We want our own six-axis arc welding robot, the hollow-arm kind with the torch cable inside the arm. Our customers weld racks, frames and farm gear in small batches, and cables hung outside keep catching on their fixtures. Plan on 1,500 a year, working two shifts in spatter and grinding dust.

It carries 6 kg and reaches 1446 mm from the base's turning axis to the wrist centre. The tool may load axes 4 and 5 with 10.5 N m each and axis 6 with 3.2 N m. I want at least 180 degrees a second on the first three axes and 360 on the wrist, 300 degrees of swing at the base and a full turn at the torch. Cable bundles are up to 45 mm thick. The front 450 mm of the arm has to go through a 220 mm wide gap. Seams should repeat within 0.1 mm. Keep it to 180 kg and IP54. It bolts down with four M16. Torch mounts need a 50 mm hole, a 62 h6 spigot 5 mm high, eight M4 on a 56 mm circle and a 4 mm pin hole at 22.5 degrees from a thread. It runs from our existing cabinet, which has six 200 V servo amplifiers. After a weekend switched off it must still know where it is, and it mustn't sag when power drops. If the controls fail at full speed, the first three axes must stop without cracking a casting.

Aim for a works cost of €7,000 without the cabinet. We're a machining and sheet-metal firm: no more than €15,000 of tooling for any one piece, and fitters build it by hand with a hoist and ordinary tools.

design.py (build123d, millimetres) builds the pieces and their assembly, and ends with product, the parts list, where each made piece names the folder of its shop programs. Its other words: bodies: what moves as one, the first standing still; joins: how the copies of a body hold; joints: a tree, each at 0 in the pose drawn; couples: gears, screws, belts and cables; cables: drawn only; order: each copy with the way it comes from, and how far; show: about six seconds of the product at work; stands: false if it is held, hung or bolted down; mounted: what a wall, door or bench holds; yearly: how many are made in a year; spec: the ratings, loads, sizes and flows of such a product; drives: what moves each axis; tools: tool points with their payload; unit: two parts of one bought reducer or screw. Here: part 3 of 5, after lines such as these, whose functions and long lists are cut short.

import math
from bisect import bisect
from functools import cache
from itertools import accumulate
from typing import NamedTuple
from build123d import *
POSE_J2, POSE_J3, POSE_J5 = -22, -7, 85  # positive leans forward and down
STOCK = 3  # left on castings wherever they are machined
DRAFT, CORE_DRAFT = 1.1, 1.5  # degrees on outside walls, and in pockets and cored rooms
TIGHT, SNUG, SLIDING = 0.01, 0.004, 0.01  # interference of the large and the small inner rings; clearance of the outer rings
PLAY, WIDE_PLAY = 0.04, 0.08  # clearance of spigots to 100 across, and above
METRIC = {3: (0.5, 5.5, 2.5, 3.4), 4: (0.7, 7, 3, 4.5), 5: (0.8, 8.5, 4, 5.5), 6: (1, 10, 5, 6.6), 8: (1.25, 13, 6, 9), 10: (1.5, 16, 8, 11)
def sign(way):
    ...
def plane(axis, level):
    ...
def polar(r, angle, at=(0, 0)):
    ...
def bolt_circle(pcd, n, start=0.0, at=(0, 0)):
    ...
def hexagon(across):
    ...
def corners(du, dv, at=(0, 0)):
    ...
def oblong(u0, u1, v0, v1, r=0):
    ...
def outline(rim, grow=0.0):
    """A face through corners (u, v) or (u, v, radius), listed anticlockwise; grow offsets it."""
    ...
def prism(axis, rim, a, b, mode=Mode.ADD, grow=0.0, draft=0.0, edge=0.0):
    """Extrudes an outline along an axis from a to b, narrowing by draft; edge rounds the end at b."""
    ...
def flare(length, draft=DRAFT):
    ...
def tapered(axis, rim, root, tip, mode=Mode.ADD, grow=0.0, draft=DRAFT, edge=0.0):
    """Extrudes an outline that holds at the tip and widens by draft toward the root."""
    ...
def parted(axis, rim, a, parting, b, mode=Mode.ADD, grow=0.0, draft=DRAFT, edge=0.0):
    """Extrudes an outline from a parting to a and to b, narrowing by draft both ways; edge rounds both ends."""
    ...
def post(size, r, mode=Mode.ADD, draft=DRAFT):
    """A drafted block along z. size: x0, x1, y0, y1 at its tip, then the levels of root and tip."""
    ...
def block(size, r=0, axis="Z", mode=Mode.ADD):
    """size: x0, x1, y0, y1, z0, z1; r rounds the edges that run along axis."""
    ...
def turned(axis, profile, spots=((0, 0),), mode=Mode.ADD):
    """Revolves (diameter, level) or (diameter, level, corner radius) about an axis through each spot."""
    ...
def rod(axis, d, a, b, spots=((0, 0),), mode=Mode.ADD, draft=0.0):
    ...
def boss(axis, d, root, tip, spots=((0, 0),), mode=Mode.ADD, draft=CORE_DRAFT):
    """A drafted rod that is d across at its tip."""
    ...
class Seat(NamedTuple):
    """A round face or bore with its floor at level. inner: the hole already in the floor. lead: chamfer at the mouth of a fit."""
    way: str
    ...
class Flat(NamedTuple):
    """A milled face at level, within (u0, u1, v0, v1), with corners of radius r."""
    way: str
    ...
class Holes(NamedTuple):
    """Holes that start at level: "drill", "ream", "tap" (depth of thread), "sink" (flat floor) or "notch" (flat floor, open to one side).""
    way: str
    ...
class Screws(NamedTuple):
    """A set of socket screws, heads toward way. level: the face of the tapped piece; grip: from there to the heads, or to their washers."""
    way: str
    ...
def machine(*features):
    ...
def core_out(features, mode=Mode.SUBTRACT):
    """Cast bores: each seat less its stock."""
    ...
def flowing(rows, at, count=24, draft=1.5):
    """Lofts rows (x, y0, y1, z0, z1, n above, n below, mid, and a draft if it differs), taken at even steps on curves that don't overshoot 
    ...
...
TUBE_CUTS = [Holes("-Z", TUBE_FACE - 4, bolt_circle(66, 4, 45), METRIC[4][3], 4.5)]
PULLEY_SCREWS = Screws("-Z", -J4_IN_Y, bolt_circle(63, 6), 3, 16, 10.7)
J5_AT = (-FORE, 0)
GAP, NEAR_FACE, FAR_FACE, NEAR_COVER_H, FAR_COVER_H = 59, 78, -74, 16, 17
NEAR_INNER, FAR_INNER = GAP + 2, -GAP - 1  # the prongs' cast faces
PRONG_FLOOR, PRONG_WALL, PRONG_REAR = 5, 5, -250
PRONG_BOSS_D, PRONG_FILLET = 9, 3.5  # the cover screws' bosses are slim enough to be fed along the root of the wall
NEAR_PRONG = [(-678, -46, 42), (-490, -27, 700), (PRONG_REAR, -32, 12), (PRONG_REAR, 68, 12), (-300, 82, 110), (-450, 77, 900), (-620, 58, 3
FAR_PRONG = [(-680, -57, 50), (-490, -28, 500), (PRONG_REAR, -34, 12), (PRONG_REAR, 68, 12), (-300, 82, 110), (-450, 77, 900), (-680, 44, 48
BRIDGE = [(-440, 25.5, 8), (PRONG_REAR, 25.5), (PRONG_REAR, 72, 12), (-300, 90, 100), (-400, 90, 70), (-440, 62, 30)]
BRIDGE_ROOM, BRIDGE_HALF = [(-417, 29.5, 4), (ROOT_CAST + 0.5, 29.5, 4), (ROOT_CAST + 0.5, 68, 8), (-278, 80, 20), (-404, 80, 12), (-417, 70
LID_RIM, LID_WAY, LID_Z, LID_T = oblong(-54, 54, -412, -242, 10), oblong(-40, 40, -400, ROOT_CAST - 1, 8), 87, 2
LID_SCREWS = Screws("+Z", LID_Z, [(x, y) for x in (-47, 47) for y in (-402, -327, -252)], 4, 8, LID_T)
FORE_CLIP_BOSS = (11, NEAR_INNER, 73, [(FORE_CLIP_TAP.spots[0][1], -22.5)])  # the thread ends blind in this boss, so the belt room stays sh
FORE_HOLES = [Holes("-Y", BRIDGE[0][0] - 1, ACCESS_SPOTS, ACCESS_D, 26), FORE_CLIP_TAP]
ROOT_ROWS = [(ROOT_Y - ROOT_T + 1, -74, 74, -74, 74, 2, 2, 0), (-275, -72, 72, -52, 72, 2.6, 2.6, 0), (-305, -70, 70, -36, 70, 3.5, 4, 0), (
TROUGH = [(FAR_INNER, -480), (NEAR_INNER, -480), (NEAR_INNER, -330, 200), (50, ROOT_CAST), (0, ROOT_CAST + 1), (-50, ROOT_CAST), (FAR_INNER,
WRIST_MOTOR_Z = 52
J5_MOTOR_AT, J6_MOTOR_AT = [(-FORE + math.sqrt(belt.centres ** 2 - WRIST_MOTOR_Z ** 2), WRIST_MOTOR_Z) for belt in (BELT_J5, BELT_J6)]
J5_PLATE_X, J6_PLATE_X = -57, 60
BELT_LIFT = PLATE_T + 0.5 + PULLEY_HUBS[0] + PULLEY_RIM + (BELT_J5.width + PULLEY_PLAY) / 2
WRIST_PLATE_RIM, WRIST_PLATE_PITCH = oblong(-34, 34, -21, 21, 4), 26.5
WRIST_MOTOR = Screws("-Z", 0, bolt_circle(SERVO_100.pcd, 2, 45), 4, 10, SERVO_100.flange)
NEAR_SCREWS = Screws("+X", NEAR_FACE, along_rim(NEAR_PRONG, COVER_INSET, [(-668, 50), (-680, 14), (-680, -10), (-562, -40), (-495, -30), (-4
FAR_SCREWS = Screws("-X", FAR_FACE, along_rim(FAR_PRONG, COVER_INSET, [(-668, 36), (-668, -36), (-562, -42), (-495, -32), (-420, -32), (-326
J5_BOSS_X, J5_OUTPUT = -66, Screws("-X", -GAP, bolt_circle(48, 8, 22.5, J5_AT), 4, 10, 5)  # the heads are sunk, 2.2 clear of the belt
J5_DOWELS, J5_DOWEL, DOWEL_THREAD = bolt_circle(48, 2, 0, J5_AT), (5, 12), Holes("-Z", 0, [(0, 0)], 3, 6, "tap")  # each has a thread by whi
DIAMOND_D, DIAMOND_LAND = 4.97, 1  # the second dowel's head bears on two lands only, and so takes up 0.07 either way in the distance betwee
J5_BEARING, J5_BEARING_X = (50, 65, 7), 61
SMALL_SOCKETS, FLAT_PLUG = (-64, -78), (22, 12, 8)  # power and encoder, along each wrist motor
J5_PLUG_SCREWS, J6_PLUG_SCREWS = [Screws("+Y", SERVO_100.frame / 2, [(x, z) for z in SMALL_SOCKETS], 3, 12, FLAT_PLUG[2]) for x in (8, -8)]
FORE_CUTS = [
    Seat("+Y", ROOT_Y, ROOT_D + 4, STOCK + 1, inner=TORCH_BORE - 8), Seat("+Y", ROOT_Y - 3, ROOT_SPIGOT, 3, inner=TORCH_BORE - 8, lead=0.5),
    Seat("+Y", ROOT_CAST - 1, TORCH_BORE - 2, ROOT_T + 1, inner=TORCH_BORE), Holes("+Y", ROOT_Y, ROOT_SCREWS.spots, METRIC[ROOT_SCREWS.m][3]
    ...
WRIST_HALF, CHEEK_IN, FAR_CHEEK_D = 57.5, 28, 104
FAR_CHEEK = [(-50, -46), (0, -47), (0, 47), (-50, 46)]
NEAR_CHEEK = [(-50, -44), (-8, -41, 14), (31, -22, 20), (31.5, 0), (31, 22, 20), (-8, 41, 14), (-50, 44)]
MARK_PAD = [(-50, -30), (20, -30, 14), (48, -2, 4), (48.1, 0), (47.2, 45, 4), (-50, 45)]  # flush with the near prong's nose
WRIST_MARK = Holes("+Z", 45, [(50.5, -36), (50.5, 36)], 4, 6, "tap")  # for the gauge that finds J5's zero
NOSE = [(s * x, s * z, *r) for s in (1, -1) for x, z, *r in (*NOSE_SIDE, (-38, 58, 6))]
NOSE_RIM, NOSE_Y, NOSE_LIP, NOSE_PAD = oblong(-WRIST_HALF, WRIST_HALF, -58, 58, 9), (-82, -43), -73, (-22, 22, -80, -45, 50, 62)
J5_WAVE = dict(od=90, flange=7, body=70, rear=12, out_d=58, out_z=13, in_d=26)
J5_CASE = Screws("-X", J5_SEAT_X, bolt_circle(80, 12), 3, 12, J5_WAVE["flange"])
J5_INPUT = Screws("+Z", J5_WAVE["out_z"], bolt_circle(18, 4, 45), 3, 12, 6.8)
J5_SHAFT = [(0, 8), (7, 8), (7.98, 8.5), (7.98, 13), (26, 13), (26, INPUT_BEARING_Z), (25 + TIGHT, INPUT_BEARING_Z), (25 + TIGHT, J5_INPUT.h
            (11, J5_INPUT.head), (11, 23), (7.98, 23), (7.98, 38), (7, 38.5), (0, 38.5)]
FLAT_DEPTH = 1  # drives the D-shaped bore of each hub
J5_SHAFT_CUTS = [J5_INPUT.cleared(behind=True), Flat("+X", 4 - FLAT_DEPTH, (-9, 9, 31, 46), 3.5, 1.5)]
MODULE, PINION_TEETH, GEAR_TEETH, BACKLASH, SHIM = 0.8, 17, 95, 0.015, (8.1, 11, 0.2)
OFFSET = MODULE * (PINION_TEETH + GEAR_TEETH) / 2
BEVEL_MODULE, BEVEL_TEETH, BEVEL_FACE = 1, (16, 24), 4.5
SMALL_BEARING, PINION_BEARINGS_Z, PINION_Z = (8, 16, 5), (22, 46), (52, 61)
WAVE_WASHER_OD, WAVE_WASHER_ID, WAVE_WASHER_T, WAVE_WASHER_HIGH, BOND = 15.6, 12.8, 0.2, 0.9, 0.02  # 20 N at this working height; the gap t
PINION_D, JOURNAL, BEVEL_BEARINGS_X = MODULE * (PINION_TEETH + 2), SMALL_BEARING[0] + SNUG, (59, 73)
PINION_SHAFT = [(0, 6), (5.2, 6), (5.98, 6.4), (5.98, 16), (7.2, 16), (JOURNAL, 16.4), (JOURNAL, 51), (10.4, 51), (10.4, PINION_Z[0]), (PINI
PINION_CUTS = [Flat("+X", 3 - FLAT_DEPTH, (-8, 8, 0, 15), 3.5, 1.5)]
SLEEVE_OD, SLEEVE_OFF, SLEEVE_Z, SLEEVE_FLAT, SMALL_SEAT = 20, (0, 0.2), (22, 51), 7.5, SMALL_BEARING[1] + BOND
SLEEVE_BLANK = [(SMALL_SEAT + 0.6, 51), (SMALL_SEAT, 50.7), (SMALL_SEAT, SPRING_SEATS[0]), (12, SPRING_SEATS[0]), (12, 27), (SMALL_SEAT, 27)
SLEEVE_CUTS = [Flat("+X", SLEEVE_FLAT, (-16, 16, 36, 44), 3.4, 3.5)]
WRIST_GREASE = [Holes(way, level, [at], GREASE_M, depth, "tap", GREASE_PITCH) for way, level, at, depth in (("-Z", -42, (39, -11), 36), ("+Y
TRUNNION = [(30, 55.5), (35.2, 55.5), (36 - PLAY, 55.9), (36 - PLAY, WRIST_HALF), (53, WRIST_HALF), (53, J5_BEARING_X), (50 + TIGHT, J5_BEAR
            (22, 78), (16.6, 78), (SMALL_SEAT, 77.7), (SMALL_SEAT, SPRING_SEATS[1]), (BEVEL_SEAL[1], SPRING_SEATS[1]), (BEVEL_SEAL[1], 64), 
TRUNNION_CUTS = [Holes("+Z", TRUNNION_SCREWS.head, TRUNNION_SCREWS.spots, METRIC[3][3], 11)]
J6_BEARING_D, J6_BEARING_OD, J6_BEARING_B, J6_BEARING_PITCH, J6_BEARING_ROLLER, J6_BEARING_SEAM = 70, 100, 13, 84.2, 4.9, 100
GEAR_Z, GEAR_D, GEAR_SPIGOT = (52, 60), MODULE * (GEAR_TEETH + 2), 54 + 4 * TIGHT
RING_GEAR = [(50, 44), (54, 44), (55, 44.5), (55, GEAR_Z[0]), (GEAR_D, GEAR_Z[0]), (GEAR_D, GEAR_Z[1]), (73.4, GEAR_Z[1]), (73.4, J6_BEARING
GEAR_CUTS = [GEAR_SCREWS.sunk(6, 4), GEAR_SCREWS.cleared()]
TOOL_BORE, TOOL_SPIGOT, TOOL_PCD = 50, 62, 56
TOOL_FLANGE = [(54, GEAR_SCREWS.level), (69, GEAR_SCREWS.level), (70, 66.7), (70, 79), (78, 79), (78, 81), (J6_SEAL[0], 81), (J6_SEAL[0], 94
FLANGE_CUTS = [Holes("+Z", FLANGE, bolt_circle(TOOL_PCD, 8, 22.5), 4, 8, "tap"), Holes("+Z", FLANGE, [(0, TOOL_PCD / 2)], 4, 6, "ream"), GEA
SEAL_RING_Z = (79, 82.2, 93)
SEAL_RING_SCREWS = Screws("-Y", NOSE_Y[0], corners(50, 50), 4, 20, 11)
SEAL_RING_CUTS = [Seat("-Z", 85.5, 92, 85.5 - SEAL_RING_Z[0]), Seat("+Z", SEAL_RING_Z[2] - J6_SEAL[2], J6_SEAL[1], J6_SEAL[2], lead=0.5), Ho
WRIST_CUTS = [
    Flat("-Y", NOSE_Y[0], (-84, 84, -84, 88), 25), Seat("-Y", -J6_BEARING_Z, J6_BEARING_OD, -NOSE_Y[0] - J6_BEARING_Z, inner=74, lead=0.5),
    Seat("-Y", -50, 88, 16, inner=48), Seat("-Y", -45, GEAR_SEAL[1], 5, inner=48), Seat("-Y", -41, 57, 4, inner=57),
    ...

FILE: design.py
PRONGS = [(1, NEAR_PRONG, NEAR_INNER, NEAR_FACE, NEAR_SCREWS, 76), (-1, FAR_PRONG, FAR_INNER, FAR_FACE, FAR_SCREWS, 58)]


@cache
def fork_rooms():
    """The two belt rooms, and the motors' room with its windows and its hatch."""
    rooms = []
    for s, rim, inner, face, screws, hub in PRONGS:
        mouth = face + s * (STOCK + 1)
        with BuildPart() as belt_room:
            prism("X", rim, mouth, inner + s * PRONG_FLOOR, grow=0.2 - PRONG_WALL, draft=CORE_DRAFT, edge=PRONG_FILLET)
            boss("X", PRONG_BOSS_D, inner, mouth + s, screws.spots, Mode.SUBTRACT)
            boss("X", hub, inner, s * (J5_BEARING_X + J5_BEARING[2]), [J5_AT], Mode.SUBTRACT)
            if rim is NEAR_PRONG:
                boss("X", *FORE_CLIP_BOSS, Mode.SUBTRACT)
        rooms.append(belt_room.part)
    with BuildPart() as motor_room:
        parted("X", BRIDGE_ROOM, -BRIDGE_HALF, 0, BRIDGE_HALF, draft=CORE_DRAFT)
        tapered("Z", LID_WAY, LID_Z + STOCK + 3, 62, draft=CORE_DRAFT, grow=-0.7)
        for s, at in ((-1, J5_MOTOR_AT), (1, J6_MOTOR_AT)):
            tapered("X", [(*p, 3) for p in corners(18, 18, at)], s * 40, s * 70, draft=CORE_DRAFT)
    return [*rooms, motor_room.part]


@cache
def fork_casting():
    """The mould is parted at x = 0. The pattern forms the prongs with their belt rooms, and a core the gap between them, so the bridge thickens toward the prongs."""
    with BuildPart() as root:
        add(flowing([(-y, *row) for y, *row in ROOT_ROWS], Plane((0, 0, 0), x_dir=(0, -1, 0), z_dir=(0, 0, 1)), 10))
        turned("Y", [(0, ROOT_Y + STOCK), (ROOT_D, ROOT_Y + STOCK), (ROOT_D, ROOT_Y - ROOT_T, 2), (0, ROOT_Y - ROOT_T)])
        prism("Z", TROUGH, -90, BRIDGE[0][1] + 1, Mode.SUBTRACT)
    with BuildPart() as fork:
        parted("X", BRIDGE, FAR_INNER - PRONG_FLOOR + 0.5, 0, NEAR_INNER + PRONG_FLOOR - 0.5, draft=-DRAFT, edge=6)
        tapered("Z", LID_RIM, 60, LID_Z + STOCK - 0.5)
        add(root.part)
        for s, rim, inner, face, *_ in PRONGS:
            prism("X", rim, face + s * STOCK, inner, draft=-DRAFT, edge=3)
        for room in fork_rooms():
            add(room, mode=Mode.SUBTRACT)
        rod("X", 62, -GAP - 2, -GAP + STOCK, [J5_AT], draft=CORE_DRAFT)
        core_out(FORE_CUTS)
    return fork.part


def make_forearm():
    with BuildPart() as fork:
        add(fork_casting())
        machine(*FORE_CUTS, *FORE_HOLES)
    return fork.part

@cache
def wrist_casting():
    """The mould is parted at z = 0, through both axes."""
    def draw(x0, x1, y1=99):
        parted("Z", oblong(x0, x1, -99, y1), -70, 0, 70, Mode.INTERSECT, grow=1)

    cheek = WRIST_HALF + STOCK
    with BuildPart() as nose:
        prism("Y", NOSE, NOSE_Y[0] - STOCK, NOSE_Y[1] + 1.5, edge=4)
        draw(-99, 99, NOSE_Y[1])
    with BuildPart() as far:
        turned("X", [(0, -cheek - 2), (FAR_CHEEK_D, -cheek - 2), (FAR_CHEEK_D, -44, 2), (98, -41), (98, 1.5 - CHEEK_IN, 4), (0, 1.5 - CHEEK_IN)])
        prism("X", FAR_CHEEK, -cheek - 2, 1.5 - CHEEK_IN)
        draw(-cheek, -CHEEK_IN)
    with BuildPart() as near:
        prism("X", NEAR_CHEEK, cheek + 2, CHEEK_IN - 1.5, edge=4)
        draw(CHEEK_IN, cheek)
    with BuildPart() as pad:
        prism("X", MARK_PAD, 43, WRIST_HALF)
        draw(45, WRIST_HALF - 2)
    with BuildPart() as wrist:
        add([nose.part, far.part, near.part, pad.part])
        prism("Y", NOSE_RIM, NOSE_Y[0] - STOCK, NOSE_LIP)
        rod("Y", 13, NOSE_LIP - 1, NOSE_LIP + 7, SEAL_RING_SCREWS.spots)
        post(NOSE_PAD, 2)
        rod("Y", 51, -60, -41, mode=Mode.SUBTRACT)
        core_out(WRIST_CUTS)
    return wrist.part


def make_wrist_body():
    with BuildPart() as wrist:
        add(wrist_casting())
        machine(*WRIST_CUTS, *WRIST_GREASE, WRIST_MARK)
    return wrist.part


class Cover(NamedTuple):
    """A dished cover, held by screws in scallops round its edge."""
    rim: list
    screws: Screws
    height: float
    edge: float

    @property
    def cuts(self):
        box, scallops = outline(self.rim).bounding_box(), self.screws.sunk(COVER_SCALLOP, self.height - self.screws.grip + 1)
        mouths = scallops._replace(spots=along_rim(self.rim, -2, self.screws.spots), d=14, kind="notch")  # takes each scallop's sharp lips off
        return [Flat(self.screws.back, self.screws.level, (box.min.X - 26, box.max.X + 26, box.min.Y - 26, box.max.Y + 26), 25),
                self.screws.cleared(behind=True), scallops, mouths]


NEAR_COVER, FAR_COVER = Cover(NEAR_PRONG, NEAR_SCREWS, NEAR_COVER_H, 7), Cover(FAR_PRONG, FAR_SCREWS, FAR_COVER_H, 7)
CASE_COVER, JUNCTION_COVER = Cover(CASE_RIM, CASE_SCREWS_SET, CASE_DEPTH - 1, 12), Cover(JUNCTION, JUNCTION_SCREWS, JUNCTION_COVER_H, 7)
TUBE_BOSS = (80, TUBE_SCREWS.level - 3, TUBE_SCREWS.level + STOCK, [J4_AT])
CASE_COVER_CUTS = [*CASE_COVER.cuts, Seat("+Y", TUBE_SCREWS.level, 84, STOCK + 1, J4_AT, 44), Seat("+Y", TUBE_SCREWS.level - 11, 54.1, 11, J4_AT, 55, 0.5), TUBE_SCREWS.tapped_through(9)]


def cover_casting(cover):
    way, s = cover.screws.way, sign(cover.screws.way)
    rough, top = cover.screws.level - s * STOCK, cover.screws.level + s * cover.height
    with BuildPart() as room:
        prism(way, cover.rim, rough - s, top - s * COVER_WALL, grow=-COVER_WALL, draft=1.5, edge=cover.edge - COVER_WALL)
        rod(way, COVER_SCALLOP + 6 + 2 * cover.height * math.tan(math.radians(1.2)), top, rough - 2 * s, cover.screws.spots, Mode.SUBTRACT, draft=1.2)
    with BuildPart() as dish:
        prism(way, cover.rim, rough, top, draft=1.5, edge=cover.edge)
        add(room.part, mode=Mode.SUBTRACT)
    return dish.part


def case_cover_casting():
    with BuildPart() as dish:
        add(cover_casting(CASE_COVER))
        rod("Y", 80, TUBE_SCREWS.level - 3, TUBE_SCREWS.level - 9, [J4_AT], draft=20)
        rod("Y", *TUBE_BOSS, draft=2)
        rod("Y", 48, TUBE_SCREWS.level - 12, TUBE_SCREWS.level + 5, [J4_AT], Mode.SUBTRACT, draft=2)
    return dish.part


def make_near_cover():
    with BuildPart() as cover:
        add(cover_casting(NEAR_COVER))
        machine(*NEAR_COVER.cuts)
    return cover.part


def make_far_cover():
    with BuildPart() as cover:
        add(cover_casting(FAR_COVER))
        machine(*FAR_COVER.cuts)
    return cover.part


def make_junction_cover():
    with BuildPart() as cover:
        add(cover_casting(JUNCTION_COVER))
        machine(*JUNCTION_COVER.cuts)
    return cover.part


def make_case_cover():
    with BuildPart() as cover:
        add(case_cover_casting())
        machine(*CASE_COVER_CUTS)
    return cover.part


# ---------------------------------------------------------------- turned and milled pieces
def spur(teeth):
    """Involute outline with a tooth on +x."""
    pitch, edges = MODULE * teeth / 2, []
    base, root, tip = pitch * math.cos(math.radians(20)), pitch - 1.25 * MODULE, pitch + MODULE
    involute = lambda r: math.tan(a := math.acos(min(base / r, 1))) - a
    half = lambda r: math.degrees((math.pi * MODULE - BACKLASH) / (4 * pitch) + involute(pitch) - involute(r))
    radii = (max(base, root), (max(base, root) + tip) / 2, tip)
    for k in range(teeth):
        mid = 360 * k / teeth
        up, down = [polar(r, mid - half(r)) for r in radii], [polar(r, mid + half(r)) for r in radii[::-1]]
        edges += [Edge.make_three_point_arc(*up), Edge.make_three_point_arc(up[-1], polar(tip, mid), down[0]), Edge.make_three_point_arc(*down)]
        gap = [down[-1], polar(root, mid + half(root)), polar(root, mid + 360 / teeth - half(root)), polar(radii[0], mid + 360 / teeth - half(root))]
        edges += [Edge.make_line(a, b) for a, b in zip(gap, gap[1:]) if math.dist(a, b) > 1e-6]
    return Face(Wire(edges))


def cut_teeth(teeth, z0, z1):
    rod("Z", MODULE * (teeth + 3), z0, z1, mode=Mode.SUBTRACT)
    extrude(Plane.XY.offset(z0) * spur(teeth), z1 - z0, dir=(0, 0, 1))


def make_j4_shaft():
    with BuildPart() as shaft:
        turned("Z", J4_SHAFT)
        machine(*J4_SHAFT_CUTS)
    return shaft.part


def make_torch_tube():
    with BuildPart() as tube:
        turned("Z", TORCH_TUBE)
        machine(*TUBE_CUTS)
    return tube.part


def make_j5_shaft():
    with BuildPart() as shaft:
        turned("Z", J5_SHAFT)
        machine(*J5_SHAFT_CUTS)
    return shaft.part


def make_pinion_shaft():
    with BuildPart() as shaft:
        turned("Z", PINION_SHAFT)
        cut_teeth(PINION_TEETH, *PINION_Z)
        machine(*PINION_CUTS)
    return shaft.part


def make_pinion_sleeve():
    with BuildPart() as sleeve:
        turned("Z", SLEEVE_BLANK)
        rod("Z", SLEEVE_OD - SLIDING, *SLEEVE_Z, [SLEEVE_OFF], Mode.INTERSECT)
        machine(*SLEEVE_CUTS)
    return sleeve.part


def make_trunnion():
    with BuildPart() as trunnion:
        turned("Z", TRUNNION)
        machine(*TRUNNION_CUTS)
    return trunnion.part


def make_ring_gear():
    with BuildPart() as gear:
        turned("Z", RING_GEAR)
        cut_teeth(GEAR_TEETH, *GEAR_Z)
        rod("Z", TOOL_BORE, *GEAR_Z, mode=Mode.SUBTRACT)
        machine(*GEAR_CUTS)
    return gear.part


def make_tool_flange():
    with BuildPart() as flange:
        turned("Z", TOOL_FLANGE)
        machine(*FLANGE_CUTS)
    return flange.part


SEAL_RING_SPIGOT = J6_BEARING_OD - 0.06


def make_seal_ring():
    with BuildPart() as ring:
        prism("Z", NOSE_RIM, *SEAL_RING_Z[1:])
        rod("Z", SEAL_RING_SPIGOT, *SEAL_RING_Z[:2])  # clamps the bearing's outer ring
        machine(*SEAL_RING_CUTS)
    return ring.part


STOP_PIN_D = J1_STOP_D - PLAY - 0.02
STOP_PIN = [(0, J1_STOP_Z[0]), (J1_STOP_D - 2, J1_STOP_Z[0]), (STOP_PIN_D, J1_STOP_Z[0] + 1), (STOP_PIN_D, J1_STOP_WAIST[1]), J1_STOP_WAIST[:2], J1_STOP_WAIST[::2], (STOP_PIN_D, J1_STOP_WAIST[2] + 1),
            (STOP_PIN_D, J1_STOP_Z[2] - 1), (J1_STOP_D - 2, J1_STOP_Z[2]), (0, J1_STOP_Z[2])]


def make_j1_stop():
    with BuildPart() as stop:
        turned("Z", STOP_PIN)
    return stop.part


# ---------------------------------------------------------------- sheet pieces
def pierce(axis, d, spots, a, b):
    rod(axis, d, a, b, spots, Mode.SUBTRACT)


def make_bottom_cover():
    with BuildPart() as cover:
        rod("Z", BOTTOM_D, BOTTOM_Z - BOTTOM_T, BOTTOM_Z)
        machine(BOTTOM_SCREWS.cleared())
    return cover.part


PANEL_TAPS = [SOCKET_SCREWS.tapped_through(PANEL_T), HATCH_SCREWS.tapped_through(PANEL_T)]


def panel_blank():
    with BuildPart() as panel:
        prism("Y", BOX_RIM, PANEL_Y, PANEL_Y + PANEL_T)
        for at, pitch in zip(SOCKETS, SOCKET_PITCHES):
            prism("Y", [(*p, 3) for p in corners(SOCKET_WIDTHS[0] / 2, (pitch - 21) / 2, at)], PANEL_Y, PANEL_Y + PANEL_T, Mode.SUBTRACT)
        pierce("Y", OUTLET_M + 0.5, [UNION_AT], PANEL_Y, PANEL_Y + PANEL_T)
        prism("Y", oblong(*HATCH, 16), PANEL_Y, PANEL_Y + PANEL_T, Mode.SUBTRACT, grow=-11)
        machine(BOX_SCREWS.cleared())
    return panel.part


def make_connector_plate():
    with BuildPart() as panel:
        add(panel_blank())
        machine(*PANEL_TAPS)
    return panel.part


STANDOFF_D, STANDOFF_SPOTS = 4.2, BOARD_SCREWS.spots + BATTERY_SCREWS.spots
HATCH_CUTS = [Holes("+Y", HATCH_IN + HATCH_T, STANDOFF_SPOTS, STANDOFF_D, HATCH_T + 0.5)]


def hatch_blank():
    with BuildPart() as hatch:
        prism("Y", oblong(*HATCH, 5), HATCH_IN, HATCH_IN + HATCH_T)
        machine(HATCH_SCREWS.cleared())
    return hatch.part


def make_battery_hatch():
    with BuildPart() as hatch:
        add(hatch_blank())
        machine(*HATCH_CUTS)
    return hatch.part


def make_battery_board():
    with BuildPart() as board:
        with BuildSketch():
            Rectangle(*BOARD_SIZE)
            with Locations(*corners(*BOARD_PITCH)):
                Circle(BOARD_HOLE / 2, mode=Mode.SUBTRACT)
        extrude(amount=BOARD_T)
    return board.part


def channel(u0, u1, foot, top, t, r, lip=None):
    """Outline of a sheet bent into a U with the inner radius r; the leg at u0 ends at foot, the other there or at lip."""
    s, lip = math.copysign(1, top - foot), lip or foot
    rim = [(u1, lip), (u1, top, r + t), (u0, top, r + t), (u0, foot), (u0 + t, foot), (u0 + t, top - s * t, r), (u1 - t, top - s * t, r), (u1 - t, lip)]
    return rim if s > 0 else rim[::-1]


def make_hood():
    with BuildPart() as hood:
        prism("X", channel(*HOOD_Y, *HOOD_Z, HOOD_T, HOOD_T, HOOD_LIP), *HOOD_X)
        machine(HOOD_SCREWS.cleared(), TIE_SCREWS.cleared())
    return hood.part


def make_tie_plate():
    with BuildPart() as plate:
        prism("Y", TIE_PLATE, TIE_SCREWS.head, HOOD_Y[0])
        for at in TIE_SLOTS:
            prism("Y", [(*p, 1) for p in corners(3, 1.5, at)], TIE_SCREWS.head, HOOD_Y[0], Mode.SUBTRACT)
        machine(TIE_SCREWS.cleared())
    return plate.part


def make_neck_cover():
    with BuildPart() as cover:
        rod("X", NECK_BOSS_D, NECK_BOSS_X, NECK_SCREWS.head, [NECK_BOSS_AT])
        machine(NECK_SCREWS.cleared())
    return cover.part


def make_motor_hatch():
    with BuildPart() as hatch:
        prism("Z", LID_RIM, LID_Z, LID_SCREWS.head)
        machine(LID_SCREWS.cleared())
    return hatch.part


def make_cable_guard():
    with BuildPart() as guard:
        prism("Z", [(x, y, *r) for y, x, *r in channel(*GUARD_Y, *GUARD_X, GUARD_T, GUARD_R)][::-1], *GUARD_Z)
        knee = GUARD_X[1] + GUARD_R + GUARD_T  # each leg narrows from its foot to the bend
        side = [(GUARD_X[0], GUARD_Z[0]), (GUARD_X[0], GUARD_Z[1]), (knee, GUARD_CROWN[1]), (GUARD_X[1] - 1, GUARD_CROWN[1]), (GUARD_X[1] - 1, GUARD_CROWN[0]), (knee, GUARD_CROWN[0])]
        prism("Y", side, GUARD_Y[0] - 1, GUARD_Y[1] + 1, Mode.INTERSECT)
        machine(GUARD_SCREWS.cleared())
    return guard.part


def make_lifting_yoke():
    with BuildPart() as yoke:
        prism("Y", YOKE, YOKE_Y, YOKE_Y + YOKE_T)
        pierce("Y", YOKE_EYE_D, YOKE_EYES, YOKE_Y, YOKE_Y + YOKE_T)
        for foot in YOKE_FEET:
            prism("X", [(YOKE_Y, YOKE_KNEE), (YOKE_Y, YOKE_Z, YOKE_T + YOKE_BEND), (YOKE_HEEL, YOKE_Z), (YOKE_HEEL, YOKE_Z + YOKE_T),
                        (YOKE_Y + YOKE_T, YOKE_Z + YOKE_T, YOKE_BEND), (YOKE_Y + YOKE_T, YOKE_KNEE)], foot[0][0], foot[1][0])
            prism("Z", foot, YOKE_Z, YOKE_Z + YOKE_T)
        machine(YOKE_SCREWS.cleared())
    return yoke.part


SHIELD_SHORT = -134  # where the bottom leg ends, short of the belt case


def make_motor_shield():
    (x0, x1), (z0, z1), t = SHIELD_X, SHIELD_Z, SHIELD_T
    with BuildPart() as shield:
        prism("Y", [(x0, z0), (x1, z0, 2 * t), (x1, z1), (x1 - t, z1), (x1 - t, z0 + t, t), (x0, z0 + t)], SHIELD_Y[0], SHIELD_SHORT)
        block((x1 - t, x1, SHIELD_SHORT, SHIELD_Y[1], SHIELD_TAB_Z, z1))
        pierce("Z", SHIELD_HOLE_D, [SHIELD_HOLE], z0, z0 + t)
        machine(SHIELD_SCREWS.cleared())
    return shield.part


def motor_plate_blank(rim, servo, slots, t):
    with BuildPart() as plate:
        prism("Z", rim, 0, t)
        pierce("Z", servo.pilot + 0.5, [(0, 0)], 0, t)
        with BuildSketch():
            with Locations(*slots):
                SlotOverall(8, METRIC[4][3])  # the belt is tightened along these
        extrude(amount=t, mode=Mode.SUBTRACT)
    return plate.part


J4_PLATE_SLOTS, WRIST_PLATE_SLOTS = [(0, -37), (0, 37)], [(-WRIST_PLATE_PITCH, 0), (WRIST_PLATE_PITCH, 0)]
J4_PLATE_TAPS = [J4_MOTOR._replace(way="-Z", level=0, spots=bolt_circle(SERVO_400.pcd, 4, 45)).tapped_through(J4_PLATE_T)]
WRIST_PLATE_TAPS = [WRIST_MOTOR.tapped_through(PLATE_T)]


def make_j4_motor_plate():
    with BuildPart() as plate:
        add(motor_plate_blank(J4_PLATE_RIM, SERVO_400, J4_PLATE_SLOTS, J4_PLATE_T))
        machine(*J4_PLATE_TAPS)
    return plate.part


def make_wrist_motor_plate():
    with BuildPart() as plate:
        add(motor_plate_blank(WRIST_PLATE_RIM, SERVO_100, WRIST_PLATE_SLOTS, PLATE_T))
        machine(*WRIST_PLATE_TAPS)
    return plate.part


def make_zero_plate():
    w, h, t = MARK_SIZE
    with BuildPart() as plate:
        prism("Z", [(-w / 2, -h / 2, 2), (w / 2, -h / 2, 2), (w / 2, h / 2 + 4, 2), (3, h / 2 + 4), (0, h / 2), (-3, h / 2 + 4), (-w / 2, h / 2 + 4, 2)], 0, t)  # the notch is sighted on the other link's zero mark, a label that is left off
        pierce("Z", METRIC[4][3], [(0, -8), (0, 8)], 0, t)
    return plate.part


# ---------------------------------------------------------------- bought pieces
@cache
def make_screw(m, length):
    _, head, key, _ = METRIC[m]
    with BuildPart() as screw:
        turned("Z", [(0, -length), (0.8 * m, -length), (m, 0.1 * m - length), (m, 0), (head, 0), (head, 0.9 * m), (head - 0.2 * m, m), (0, m)])
        prism("Z", hexagon(key), 0.45 * m, m, Mode.SUBTRACT)
    return screw.part


SET_SCREW = {3: 4, 4: 5}  # thread: length


def make_set_screw(m, length):
    with BuildPart() as screw:
        turned("Z", [(0, -length), (0.77 * m, -length), (m, 0.12 * m - length), (m, 0), (0, 0)])
        prism("Z", hexagon(m / 2), -0.4 * length, 0, Mode.SUBTRACT)
    return screw.part


def make_nut(m, across, height):
    with BuildPart() as nut:
        prism("Z", hexagon(across), 0, height)
        pierce("Z", m, [(0, 0)], 0, height)
    return nut.part


def make_pin(d, length, bore=0, chamfer=0.2):
    with BuildPart() as pin:
        turned("Z", [(bore, 0), (d - 2 * chamfer, 0), (d, chamfer), (d, length - chamfer), (d - 2 * chamfer, length), (bore, length)])
    return pin.part


def make_race(size, inner):
    """One ring of a rolling bearing (bore, outside, width); the outer ring carries the seals, and the balls as one ridge that runs in the inner ring's track."""
    bore, outside, width = size
    part, c = bore + 0.325 * (outside - bore), 0.04 * width
    track = [(part - down * (outside - bore), along * width) for down, along in ((0, 0.3), (0.1, 0.36), (0.1, 0.64), (0, 0.7))]
    with BuildPart() as race:
        if inner:
            turned("Z", [(bore, c), (bore + 2 * c, 0), (part, 0), *track, (part, width), (bore + 2 * c, width), (bore, width - c)])
        else:
            lip = outside - 0.3 * (outside - bore)
            turned("Z", [(part + 0.1, 0.3), (lip, 0.3), (lip, 0), (outside - 2 * c, 0), (outside, c), (outside, width - c), (outside - 2 * c, width), (lip, width), (lip, width - 0.3), (part + 0.1, width - 0.3),
                         *((d + 0.1, z) for d, z in track[::-1])])
    return race.part


def make_j6_bearing_outer_ring():
    p, h, c = J6_BEARING_PITCH / 2, J6_BEARING_ROLLER * 0.707, J6_BEARING_B / 2
    with BuildPart() as ring:
        with BuildSketch(Plane.XZ):
            with BuildLine():  # the V is the rollers' track
                Polyline((p + 0.25, 0), (J6_BEARING_OD / 2, 0), (J6_BEARING_OD / 2, J6_BEARING_B), (p + 0.25, J6_BEARING_B), (p + 0.25, c + h), (p + 0.25 + h, c), (p + 0.25, c - h), close=True)
            make_face()
        revolve(axis=Axis.Z)
        chamfer(ring.edges().filter_by(GeomType.CIRCLE).group_by(SortBy.RADIUS)[-1], J6_BEARING_B * 0.05)
        with BuildSketch(Plane.XZ):
            with Locations((J6_BEARING_SEAM / 2, c)):
                Rectangle(0.8, J6_BEARING_B * 0.04)
        revolve(axis=Axis.Z, mode=Mode.SUBTRACT)
    return ring.part


def make_j6_bearing_inner_ring():
    p, h, c = J6_BEARING_PITCH / 2, J6_BEARING_ROLLER * 0.707, J6_BEARING_B / 2
    with BuildPart() as ring:
        with BuildSketch(Plane.XZ):
            with BuildLine():  # the row of crossed rollers is drawn as one ridge on this ring
                Polyline((J6_BEARING_D / 2, 0), (p - 0.25, 0), (p - 0.25, c - h), (p, c - h), (p + h, c), (p, c + h), (p - 0.25, c + h), (p - 0.25, J6_BEARING_B), (J6_BEARING_D / 2, J6_BEARING_B), close=True)
            make_face()
        revolve(axis=Axis.Z)
        chamfer(ring.edges().filter_by(GeomType.CIRCLE).group_by(SortBy.RADIUS)[0], J6_BEARING_B * 0.05)
        with BuildSketch(Plane.XZ):
            with Locations((J6_BEARING_SEAM / 2, c)):
                Rectangle(0.8, J6_BEARING_B * 0.04)
        revolve(axis=Axis.Z, mode=Mode.SUBTRACT)
    return ring.part


def make_o_ring(bore):
    with BuildPart() as ring:
        Torus((bore + CORD) / 2, CORD / 2)
    return ring.part


def make_grease_plug(m, length):
    with BuildPart() as plug:
        turned("Z", [(0, -length), (m - 1, -length), (m, 0.5 - length), (m, 0), (0, 0)])
        prism("Z", hexagon(m / 2), -length / 2, 0, Mode.SUBTRACT)
    return plug.part


FITTING_H, UNION_H, UNION_THREAD, HOSE_BORE = 24, 10, 20, 7


def make_hose_fitting():
    with BuildPart() as fitting:
        turned("Z", [(HOSE_BORE, -OUTLET_PLUG), (OUTLET_M, -OUTLET_PLUG), (OUTLET_M, 0), (18, 0), (18, FITTING_H), (HOSE_D, FITTING_H), (HOSE_D, 8), (HOSE_BORE, 8)])
        prism("Z", hexagon(20), 0, 7)
        pierce("Z", HOSE_BORE, [(0, 0)], 0, 7)
    return fitting.part


UNION_PORT = Holes("+Z", UNION_H, [(0, 0)], GREASE_M, GREASE_PLUG + 2, "tap", GREASE_PITCH)


def make_drain_union():
    with BuildPart() as union:
        prism("Z", hexagon(22), 0, UNION_H)
        rod("Z", OUTLET_M, 0, -UNION_THREAD)
        pierce("Z", HOSE_BORE, [(0, 0)], -UNION_THREAD, UNION_H)
        pierce("Z", HOSE_D, [(0, 0)], -UNION_THREAD, -6)
        machine(UNION_PORT)
    return union.part


def make_buffer(b):
    with BuildPart() as buffer:
        turned("Z", [(0, -b.stud), (b.m, -b.stud), (b.m, 0), (b.d, 0), (b.d, b.h, 2), (0, b.h)])
    return buffer.part


def make_pull_dowel():
    with BuildPart() as dowel:
        add(make_pin(*J5_DOWEL))
        machine(DOWEL_THREAD)
    return dowel.part

def make_diamond_dowel():
    """Its lands lie on y, square to the line between the two dowels."""
    (d, length), shank = J5_DOWEL, -GAP - J5_BOSS_X
    flank = [(DIAMOND_LAND / 2, -DIAMOND_D / 2), (DIAMOND_LAND / 2 + flare(DIAMOND_D / 2, 30), 0), (DIAMOND_LAND / 2, DIAMOND_D / 2)]
    with BuildPart() as head:
        turned("Z", [(0, shank), (DIAMOND_D, shank), (DIAMOND_D, length - 0.5), (DIAMOND_D - 1, length), (0, length)])
        prism("Z", [(s * x, s * y) for s in (1, -1) for x, y in flank], shank, length, Mode.INTERSECT)
    with BuildPart() as dowel:
        add([make_pin(d, shank), head.part])
        machine(DOWEL_THREAD)
    return dowel.part


def make_wave_washer():
    wave = (WAVE_WASHER_HIGH - WAVE_WASHER_T) / 2
    rims = [Edge.make_spline([(*polar(d / 2, a), wave + wave * math.cos(math.radians(3 * a))) for a in range(0, 360, 10)], periodic=True) for d in (WAVE_WASHER_ID, WAVE_WASHER_OD)]
    with BuildPart() as washer:
        extrude(Face.make_surface_from_curves(*rims), amount=WAVE_WASHER_T, dir=(0, 0, 1))
    return washer.part


def make_harness_frame():
    """Its two halves and their slit inserts are drawn as one"""
    length, width, height = FRAME_SIZE
    with BuildPart() as frame:
        block((-length / 2, length / 2, -width / 2, width / 2, 0, height), 6)
        for d, at in FRAME_WAYS:
            pierce("Z", d, [at], 0, height)
        pierce("Z", METRIC[FRAME_SCREWS.m][3], [(x, 0) for x, _ in FRAME_SCREWS.spots], 0, height)
    return frame.part


def ribbed(length):
    """The bore that holds the conduit: ribs at the pitch of its grooves, from 0 to length."""
    wide = CONDUIT_D + 0.5
    ribs = [(d, z + dz) for z in range(3, length - 3, 6) for d, dz in ((wide, 0), (CONDUIT_GROOVE, 0), (CONDUIT_GROOVE, 2), (wide, 2))]
    return [(0, 0), (wide, 0), *ribs, (wide, length), (0, length)]


def fitting_flange(half_x, half_y, screws, spots):
    """With the strain relief that grips both trunks."""
    block((-half_x, half_x, -half_y, half_y, 0, FITTING_FLANGE), 5)
    pierce("Z", METRIC[screws.m][3], spots, 0, FITTING_FLANGE)
    for d, at in TRUNK_WAYS:
        pierce("Z", d, [at], 0, FITTING_FLANGE)


def make_conduit_fitting():
    """Its two halves are drawn as one"""
    with BuildPart() as fitting:
        fitting_flange(FITTING[0] / 2, FITTING[1] / 2, FITTING_SCREWS, FITTING_SCREWS.spots)
        rod("Z", FITTING_D, FITTING_FLANGE, FITTING_FLANGE + FITTING_GRIP)
        turned("Z", [(d, z + FITTING_FLANGE) for d, z in ribbed(FITTING_GRIP)], mode=Mode.SUBTRACT)
    return fitting.part


def make_conduit_gland():
    """An elbow that turns from z to x. Its two halves are drawn as one"""
    mouth = [(0, FITTING_FLANGE + GLAND_BEND)]
    with BuildPart() as gland:
        fitting_flange(GLAND_PITCH + 7, GLAND_PITCH + 7, GLAND_SCREWS, corners(GLAND_PITCH, GLAND_PITCH))
        with BuildSketch(Plane.XY.offset(FITTING_FLANGE)):
            Circle(FITTING_D / 2 - 2)
            Circle(FITTING_BORE / 2, mode=Mode.SUBTRACT)
        revolve(axis=Axis((GLAND_BEND, 0, FITTING_FLANGE), (0, 1, 0)), revolution_arc=90)
        rod("X", FITTING_D, GLAND_BEND, GLAND_BEND + FITTING_GRIP, mouth)
        turned("X", [(d, z + GLAND_BEND) for d, z in ribbed(FITTING_GRIP)], mouth, Mode.SUBTRACT)
    return gland.part


def make_conduit_clamp():
    """One half. z = 0 is the joint, and the conduit runs along y."""
    length, width, height = CLAMP_SIZE
    with BuildPart() as clamp:
        block((-length / 2, length / 2, -width / 2, width / 2, 0, height), 4)
        turned("Y", [(d, z - width / 2) for d, z in ribbed(width)], mode=Mode.SUBTRACT)
        pierce("Z", METRIC[GUARD_SCREWS.m][3], [(u * CLAMP_PITCH / 2, 0) for u in (-1, 1)], 0, height)
    return clamp.part


def make_coil_liner():
    """A strip round the chamber's wall, which leaves the window open."""
    with BuildPart() as liner:
        rod("Y", CHAMBER_D, *LINER_Y)
        pierce("Y", CHAMBER_D - 2 * LINER_T, [(0, 0)], *LINER_Y)
        prism("Y", [(0, 0), polar(CHAMBER_D, 157), polar(CHAMBER_D, 203)], *LINER_Y, Mode.SUBTRACT)
    return liner.part


def make_harness_holder():
    """Its screw lies under the sleeve, and is driven through the hole in the strap."""
    (w, t), screw = HOLDER_SIZE, BASE_HOLDER._replace(level=0, spots=[(0, 0)])
    with BuildPart() as holder:
        prism("Y", [(-w / 2, 0, 2), (w / 2, 0, 2), (w / 2, HOLDER_RISE + w / 2, w / 2 - 1), (-w / 2, HOLDER_RISE + w / 2, w / 2 - 1)], -t / 2, t / 2)
        pierce("Y", SLEEVE_D, [(0, HOLDER_RISE)], -t / 2, t / 2)
        machine(screw.sunk(12, HOLDER_RISE + w / 2), screw.cleared())
    return holder.part


def make_lead_clamp():
    ear = LEAD_CLAMP_SCREW.spots[0][0] - LEAD_CLAMP_AT[0]
    with BuildPart() as clamp:
        block((-15, ear + 5, -6, 6, 0, LEAD_CLAMP_SCREW.grip), 2, "Y")
        prism("Y", oblong(-2 * WRIST_CABLE, 2 * WRIST_CABLE, 2, 2 + WRIST_CABLE, 2.9), -6, 6, Mode.SUBTRACT)
        pierce("Z", METRIC[4][3], [(ear, 0)], 0, LEAD_CLAMP_SCREW.grip)
    return clamp.part


def make_lip_seal(size):
    shaft, outside, width = size
    h = outside - shaft
    with BuildPart() as seal:
        turned("Z", [(outside + 0.3, 0), (outside + 0.3, width), (shaft + 0.2 * h, width), (shaft, 0.3 * width), (shaft + 0.2 * h, 0.1 * width), (shaft + 0.35 * h, 0.1 * width), (shaft + 0.35 * h, 0.7 * width), (shaft + 0.75 * h, 0.7 * width), (shaft + 0.75 * h, 0)])
    return seal.part


def make_hole_plug(d, h):
    with BuildPart() as cap:
        turned("Z", [(d - 4, 0), (d - 1, 0), (d + 0.5, 0.8), (d + 0.5, h), (0, h), (0, h - 2), (d - 4, h - 2)])
    return cap.part


def output_taps(r):
    return Holes("+Z", r.out_z, bolt_circle(r.out_pcd, OUTPUT_SCREWS), r.out_m, 1.8 * r.out_m, "tap")


def make_cycloid_case(r):
    with BuildPart() as case:
        turned("Z", [(r.out_d + 0.9, -r.rear), (r.body - 1, -r.rear), (r.body, 0.5 - r.rear), (r.body, 0), (r.od, 0), (r.od, r.flange - 1), (r.od - 2, r.flange), (r.body, r.flange), (r.body, r.out_z - 4), (r.out_d + 0.9, r.out_z - 4)])
        pierce("Z", METRIC[r.m][3], bolt_circle(r.pcd, CASE_SCREWS, 11.25), 0, r.flange)
    return case.part


def make_cycloid_output(r):
    with BuildPart() as output:
        turned("Z", [(REDUCER_BORE, 2 - r.rear), (r.out_d, 2 - r.rear), (r.out_d, r.out_z - 0.5), (r.out_d - 1, r.out_z), (REDUCER_BORE, r.out_z)])
        for z in (-8, 4, 16):  # between the hold flange, the two cycloid discs and the shaft flange
            turned("Z", [(r.out_d - 36, z), (r.out_d + 1, z), (r.out_d + 1, z + 1), (r.out_d - 36, z + 1)], mode=Mode.SUBTRACT)
        machine(output_taps(r))
    return output.part


GEAR_SCREW = Screws("+Z", SERVO_850.shaft_length, [(0, 0)], 6, 20, 9)


def make_input_gear():
    """Comes with the reducer; z = 0 is the motor's face."""
    with BuildPart() as gear:
        turned("Z", [(SERVO_850.shaft + 0.02, 8), (INPUT_GEAR_D, 8), (INPUT_GEAR_D, GEAR_SCREW.head - 1), (INPUT_GEAR_D - 2, GEAR_SCREW.head), (METRIC[6][3], GEAR_SCREW.head), (METRIC[6][3], GEAR_SCREW.level), (SERVO_850.shaft + 0.02, GEAR_SCREW.level)])
        block((0, KEY_TOP + 0.3, -KEY_W / 2 - 0.01, KEY_W / 2 + 0.01, 8, GEAR_SCREW.level), mode=Mode.SUBTRACT)
    return gear.part


def socket_thread(s, socket):
    return Holes("+X", socket[0], [(0, socket[1] - s.length)], 20, 8, "sink")


def make_stator(s):
    rear = ENCODER_H + BRAKE_H - s.length
    with BuildPart() as stator:
        prism("Z", oblong(-s.frame / 2, s.frame / 2, -s.frame / 2, s.frame / 2, 10), 0, -s.flange, edge=2)
        rod("Z", s.pilot, 0, 5)
        prism("Z", [(*p, 4) for p in bolt_circle((STATOR_D - 1) / math.cos(math.pi / 8), 8, 22.5)], -s.flange, rear + FINS_H + ROUND_H)
        rod("Z", STATOR_D, rear + FINS_H + ROUND_H + 1, rear)
        with BuildSketch(Plane.XY.offset(rear)):
            with PolarLocations(STATOR_D / 2, 48):
                Rectangle(10, 3.5)
        extrude(amount=FINS_H, mode=Mode.SUBTRACT)  # cooling fins
        with BuildSketch(Plane.XY.offset(-s.flange)):
            for start in (31, 59):
                with PolarLocations(STATOR_D / 2 - 1, 4, start):
                    Rectangle(14, 6)
        extrude(amount=rear + s.flange + 8)  # ribs beside the tie bolts
        block((50, POWER_SOCKET[0], -17, 17, POWER_SOCKET[1] - s.length - 17, POWER_SOCKET[1] - s.length + 17), 3, "X")
        pierce("Z", 70, [(0, 0)], rear + 6, -s.flange - 6)
        pierce("Z", s.shaft + 0.1, [(0, 0)], rear, 5)
        pierce("Z", METRIC[s.m][3], bolt_circle(s.pcd, 4, 45), -s.flange, 0)
        machine(socket_thread(s, POWER_SOCKET))
    return stator.part


def make_brake(s):
    z = ENCODER_H - s.length
    with BuildPart() as brake:
        turned("Z", [(s.shaft + 0.1, z), (BRAKE_D, z, 5), (BRAKE_D, z + BRAKE_H), (s.shaft + 0.1, z + BRAKE_H)])
    return brake.part


def make_encoder(s):
    with BuildPart() as encoder:
        turned("Z", [(0, -s.length), (ENCODER_D, -s.length, 3), (ENCODER_D, ENCODER_H - s.length), (0, ENCODER_H - s.length)])
        block((0, ENCODER_SOCKET[0], -34, 14, 1 - s.length, ENCODER_H - s.length), 4)
        pierce("Z", s.shaft + 0.1, [(0, 0)], ENCODER_H - 16 - s.length, ENCODER_H - s.length)
        machine(socket_thread(s, ENCODER_SOCKET))
    return encoder.part


def make_rotor(s):
    front, rear, end = -s.flange - 7, ENCODER_H + BRAKE_H + 7 - s.length, ENCODER_H - 15 - s.length
    with BuildPart() as rotor:
        turned("Z", [(0, end), (s.shaft, end), (s.shaft, rear), (68, rear), (68, front), (s.shaft, front), (s.shaft, s.shaft_length - 1), (s.shaft - 2, s.shaft_length), (0, s.shaft_length)])
        block((5, KEY_TOP, -KEY_W / 2, KEY_W / 2, 10, s.shaft_length - 3), 2, "X")
        machine(GEAR_SCREW.tapped())
    return rotor.part


def make_motor_plug():
    with BuildPart() as plug:
        turned("Z", [(0, -8), (20, -8), (20, 0), (PLUG_D + 3, 0), (PLUG_D + 3, 9), (PLUG_D - 2, 9), (PLUG_D - 2, PLUG_RISE), (0, PLUG_RISE)])
        turned("X", [(0, -13), (PLUG_D, -13, 5), (PLUG_D, PLUG_REACH - 9), (17, PLUG_REACH - 7), (17, PLUG_REACH), (0, PLUG_REACH)], [(0, PLUG_RISE)])
    return plug.part


J4_SOCKET = Holes("+Y", SERVO_400.frame / 2, [(0, SHIELD_HOLE[1] - CASE_Y)], 17, 8, "sink")
PLUG_TAPS, J4_PLUG_H = [screws.tapped() for screws in (J5_PLUG_SCREWS, J6_PLUG_SCREWS)], 30


def make_j4_motor_plug():
    with BuildPart() as plug:
        turned("Z", [(0, -J4_SOCKET.depth), (J4_SOCKET.d, -J4_SOCKET.depth), (J4_SOCKET.d, 0), (21, 0), (21, 14), (18, 14), (18, 22), (J4_CABLE + 3, J4_PLUG_H), (0, J4_PLUG_H)])
    return plug.part


def make_flat_plug():
    """Its lead leaves along x."""
    length, width, height = FLAT_PLUG
    with BuildPart() as plug:
        block((-length / 2, length / 2, -width / 2, width / 2, 0, height), 2)
        block((-3.9, 3.9, -3.9, 3.9, -3.5, 0), 1)
        pierce("Z", METRIC[3][3], [(J6_PLUG_SCREWS.spots[0][0], 0)], 0, height)
    return plug.part


def make_small_servo(s):
    h, cap = s.frame / 2, 0.16 * s.length
    with BuildPart() as case:
        prism("Z", oblong(-h, h, -h, h, 0.08 * s.frame), 0, cap - s.length)
        prism("Z", oblong(2 - h, h - 2, 2 - h, h - 2, 0.2 * s.frame), cap - s.length, -s.length, edge=2)  # encoder
        for u, v in corners(h, h):
            block((u - 0.2 * s.frame, u + 0.2 * s.frame, v - 0.2 * s.frame, v + 0.2 * s.frame, -s.length - 1, -s.flange), 0.08 * s.frame, mode=Mode.SUBTRACT)
        rod("Z", s.pilot, 0, 2.5)
        pierce("Z", 0.5 * s.frame + 1, [(0, 0)], -0.55 * s.length, -s.flange - 4)
        pierce("Z", s.shaft + 0.1, [(0, 0)], cap - s.length, 2.5)
        pierce("Z", METRIC[s.m][3], bolt_circle(s.pcd, 4 if s.m > 4 else 2, 45), -s.flange, 0)
        if s is SERVO_400:
            machine(J4_SOCKET)
        else:
            machine(*(Flat("+Y", h - 4, (-4, 4, z - 4, z + 4), 1) for z in SMALL_SOCKETS), *PLUG_TAPS)
    return case.part


def make_small_rotor(s):
    with BuildPart() as rotor:
        rod("Z", s.shaft, 1 - 0.84 * s.length, s.shaft_length)
        rod("Z", 0.5 * s.frame, 0.5 - 0.55 * s.length, -s.flange - 4.5)
        block((s.shaft / 2 - FLAT_DEPTH, s.shaft, -s.shaft, s.shaft, 4, s.shaft_length), mode=Mode.SUBTRACT)
    return rotor.part


J4_INPUT_TAPS, J4_OUTPUT_TAPS = PULLEY_SCREWS.tapped(), SHAFT_SCREWS.tapped()


def make_j4_wave_case():
    w, z = J4_WAVE, -J4_SEAT_Y
    with BuildPart() as case:
        turned("Z", [(w["in_d"] + 0.9, 6 - J4_IN_Y), (w["rear"], 6 - J4_IN_Y), (w["rear"], z - w["flange"]), (w["od"], z - w["flange"]), (w["od"], z), (w["body"], z), (w["body"], z + w["front"]),
                     (w["out_d"] + 0.9, z + w["front"]), (w["out_d"] + 0.9, z + 8), (w["in_d"] + 0.9, z + 8)])
        pierce("Z", METRIC[5][3], bolt_circle(138, 12, 15), z - w["flange"], z)
    return case.part


def make_j4_wave_output():
    w, z = J4_WAVE, -J4_OUT_Y
    with BuildPart() as output:
        turned("Z", [(w["in_d"] + 0.9, 8.3 - J4_SEAT_Y), (w["out_d"], 8.3 - J4_SEAT_Y), (w["out_d"], z), (SHAFT_SPIGOT, z), (SHAFT_SPIGOT, z - 3), (w["bore"], z - 3), (w["bore"], z - 8), (w["in_d"] + 0.9, z - 8)])
        machine(J4_OUTPUT_TAPS)
    return output.part


def make_j4_wave_generator():
    with BuildPart() as generator:
        turned("Z", [(J4_WAVE["bore"], -J4_IN_Y), (J4_WAVE["in_d"], -J4_IN_Y), (J4_WAVE["in_d"], -J4_OUT_Y - 8.4), (J4_WAVE["bore"], -J4_OUT_Y - 8.4)])
        machine(J4_INPUT_TAPS)
    return generator.part


J5_OUTPUT_TAPS = J5_OUTPUT._replace(way="+Z", level=J5_WAVE["out_z"], spots=bolt_circle(48, 8, 22.5)).tapped()


def make_j5_wave_case():
    w = J5_WAVE
    with BuildPart() as case:
        turned("Z", [(0, -w["rear"]), (w["body"], -w["rear"]), (w["body"], 0), (w["od"], 0), (w["od"], w["flange"]), (w["body"], w["flange"]), (w["body"], w["out_z"] - 1.5),
                     (w["out_d"] + 0.9, w["out_z"] - 1.5), (w["out_d"] + 0.9, 0), (w["in_d"] + 0.9, 0), (w["in_d"] + 0.9, 2 - w["rear"]), (0, 2 - w["rear"])])
        pierce("Z", METRIC[3][3], J5_CASE.spots, 0, w["flange"])
    return case.part


def make_j5_wave_output():
    w = J5_WAVE
    with BuildPart() as output:
        turned("Z", [(w["in_d"] + 0.9, 0.3), (w["out_d"], 0.3), (w["out_d"], w["out_z"]), (w["in_d"] + 0.9, w["out_z"])])
        machine(J5_OUTPUT_TAPS, Holes("+Z", w["out_z"], bolt_circle(48, 2), J5_DOWEL[0], 6, "sink"))
    return output.part


def make_j5_wave_generator():
    w = J5_WAVE
    with BuildPart() as generator:
        turned("Z", [(0, 2.3 - w["rear"]), (w["in_d"], 2.3 - w["rear"]), (w["in_d"], w["out_z"]), (8, w["out_z"]), (8, 7), (0, 7)])
        machine(J5_INPUT.tapped())
    return generator.part


def belt_point(belt, s, h):
    """The point s along the pitch line, clockwise from the top of the motor's pulley, and h outside it."""
    (r1, r2), c = belt.radii, belt.centres
    a = math.asin((r1 - r2) / c)
    run, wrap = c * math.cos(a), r2 * (math.pi - 2 * a)
    if s < run:
        return (r1 + h) * math.sin(a) + s * math.cos(a), (r1 + h) * math.cos(a) - s * math.sin(a)
    if s < run + wrap:
        return polar(r2 + h, 90 - math.degrees(a + (s - run) / r2), (c, 0))
    if (s := s - run - wrap) < run:
        return c + (r2 + h) * math.sin(a) - s * math.cos(a), -(r2 + h) * math.cos(a) - s * math.sin(a)
    return polar(r1 + h, math.degrees(a - (s - run) / r1) - 90)


def make_belt(belt):
    back, land, depth, groove = BELT_FORM[belt.pitch]
    tooth = [(-0.45 * groove, -land), (-0.28 * groove, -land - depth), (0.28 * groove, -land - depth), (0.45 * groove, -land)]
    inside = [belt_point(belt, (k + 0.5) * belt.pitch + u, h) for k in range(belt.teeth) for u, h in tooth]
    with BuildPart() as loop:
        prism("Z", round_hull(belt.radii[0] + back, (belt.centres, 0), belt.radii[1] + back), -belt.width / 2, belt.width / 2)
        extrude(Face(Wire.make_polygon(inside[::-1])), belt.width, both=True, mode=Mode.SUBTRACT)
    return loop.part


def hub_middle(belt, driven):
    return (1 if driven else -1) * ((belt.width + PULLEY_PLAY) / 2 + PULLEY_RIM + PULLEY_HUBS[driven] / 2)


def set_screw_hole(belt, driven, bore):
    return Holes("+X", bore / 2 + 5, [(0, hub_middle(belt, driven))], 4 if bore > 8 else 3, 6.5, "sink")


def make_pulley(belt, driven, bore):
    """z = 0 is the belt's middle, and the grooves lie in the belt's teeth. The hub looks to the motor, or away from the driven shaft's bearings."""
    _, land, depth, groove = BELT_FORM[belt.pitch]
    (r1, r2), c = belt.radii, belt.centres
    a = math.asin((r1 - r2) / c)
    teeth, r = (belt.driven, r2) if driven else (belt.motor, r1)
    phase = 90 - math.degrees(a + (belt.pitch / 2 - c * math.cos(a) * driven) / r)
    tip, half = r - land - 0.03, (belt.width + PULLEY_PLAY) / 2
    flanks = [(-0.52, tip), (-0.38, tip - depth - 0.15), (0.38, tip - depth - 0.15), (0.52, tip)]
    with BuildPart() as pulley:
        prism("Z", [polar(at, phase + 360 * k / teeth + math.degrees(u * groove / r)) for k in range(teeth) for u, at in flanks], -half, half)
        for s in (-1, 1):  # flanges
            rod("Z", 2 * tip + 4.5, s * half, s * (half + PULLEY_RIM))
        if belt is BELT_J6 and driven:  # cupped, so that the belt pulls over the outer bearing; the nose bears on its inner ring
            nose = BEVEL_BEARINGS_X[1] + SMALL_BEARING[2] - J6_PLATE_X - BELT_LIFT
            pierce("Z", 24, [(0, 0)], -10, nose + 1)
            rod("Z", 10.4, nose, half)
            root, end = half + PULLEY_RIM, half + PULLEY_RIM + SLIT + PULLEY_HUBS[driven]
            rod("Z", CLAMP_HUB_D, root, end)
            pierce("Z", bore + 0.01, [(0, 0)], -20, 20)
            block((bore / 2 - FLAT_DEPTH + 0.02, bore / 2 + 0.5, -bore / 2, bore / 2, root, end))
            for cut in ((0, -13, 13, root, root + SLIT), (0, -SLIT / 2, SLIT / 2, root, end), (-bore / 2 - 0.1, HUB_SCREW.head, 13, root, end)):  # the slits, and the screw's seat
                block((-13, *cut), mode=Mode.SUBTRACT)
            machine(HUB_SCREW.cleared(), HUB_SCREW.tapped())
        elif bore < J4_WAVE["bore"]:
            hub = [hub_middle(belt, driven) + s * PULLEY_HUBS[driven] / 2 for s in (-1, 1)]
            rod("Z", bore + 8, *hub)
            pierce("Z", bore + 0.01, [(0, 0)], -20, 20)
            block((bore / 2 - FLAT_DEPTH + 0.02, bore / 2 + 0.5, -bore / 2, bore / 2, *hub))
            machine(set_screw_hole(belt, driven, bore))
        else:  # centred on the wave generator and screwed to it
            pierce("Z", bore + 0.01, [(0, 0)], -20, 20)
            pierce("Z", J4_WAVE["in_d"] + 0.02, [(0, 0)], -half - PULLEY_RIM, 2 - half - PULLEY_RIM)
            pierce("Z", METRIC[3][3], PULLEY_SCREWS.spots, -10, 10)
    return pulley.part


def bevel_teeth(teeth, mate, phase):
    """Straight bevel teeth with the cone's apex at the origin, one of them at phase."""
    pitch, cone = math.atan(teeth / mate), BEVEL_MODULE * math.hypot(teeth, mate) / 2
    base, tip, root = math.asin(math.sin(pitch) * math.cos(math.radians(20))), pitch + math.atan(BEVEL_MODULE / cone), pitch - math.atan(1.25 * BEVEL_MODULE / cone)
    roll = lambda g: math.acos(math.cos(g) / math.cos(base)) / math.sin(base) - math.acos(math.tan(base) / math.tan(g)) if g > base else 0
    half = lambda g: math.degrees((math.pi / 2 - BACKLASH / 2 / BEVEL_MODULE) / teeth + roll(pitch) - roll(g))
    flank = [root, *(base + (tip - base) * k / 4 for k in range(base <= root, 5))]
    rim = lambda z: [polar(z * math.tan(g), phase + 360 * k / teeth + s * half(g)) for k in range(teeth) for s in (-1, 1) for g in flank[::-s]]
    on_cone = lambda along, g: (2 * along * math.sin(g) / math.cos(g - pitch), along * math.cos(g) / math.cos(g - pitch))
    toe, heel, over = cone - BEVEL_FACE, cone, tip + 0.01
    with BuildPart() as gear:
        loft([plane("Z", z) * outline(rim(z)) for z in (0.6 * on_cone(toe, over)[1], on_cone(heel, root)[1] + 1)], ruled=True)
        turned("Z", [(0, on_cone(toe, root - 0.02)[1]), on_cone(toe, root - 0.02), on_cone(toe, over), on_cone(heel, over), on_cone(heel, root - 0.02), (0, on_cone(heel, root - 0.02)[1])], mode=Mode.INTERSECT)
    return gear.part


def make_bevel_shaft():
    with BuildPart() as shaft:
        add(bevel_teeth(*BEVEL_TEETH, 0))
        rod("Z", 10.4, 12, BEVEL_BEARINGS_X[0] - SHIM[2] - OFFSET)
        rod("Z", JOURNAL, 12, BEVEL_BEARINGS_X[1] + SMALL_BEARING[2] - OFFSET)
        rod("Z", 7.98, 12, 88 - OFFSET)
        block((4 - FLAT_DEPTH, 8, -8, 8, 80 - OFFSET, 90 - OFFSET), mode=Mode.SUBTRACT)
    return shaft.part


BEVEL_SET_SCREW = Holes("+X", 7, [(0, 12.8)], 3, 5.5, "sink")
J6_BELT_SLOPE = math.degrees(math.asin(WRIST_MOTOR_Z / BELT_J6.centres))


def make_bevel_wheel():
    ahead = (J6_BELT_SLOPE - POSE_J5) * BEVEL_TEETH[0] / BEVEL_TEETH[1]  # where the bevel shaft's tooth stands
    with BuildPart() as wheel:
        add(bevel_teeth(*BEVEL_TEETH[::-1], 180 / BEVEL_TEETH[1] - ahead))
        rod("Z", 12, 8, 16)
        rod("Z", 10.4, 16, PINION_BEARINGS_Z[0] - SHIM[2])  # bears on its shim
        pierce("Z", 6, [(0, 0)], 0, 16)
        pierce("Z", 8.05, [(0, 0)], 15.8, PINION_BEARINGS_Z[0])
        block((3 - FLAT_DEPTH + 0.02, 3.5, -3, 3, 8.5, 14.8))
        machine(BEVEL_SET_SCREW)
    return wheel.part
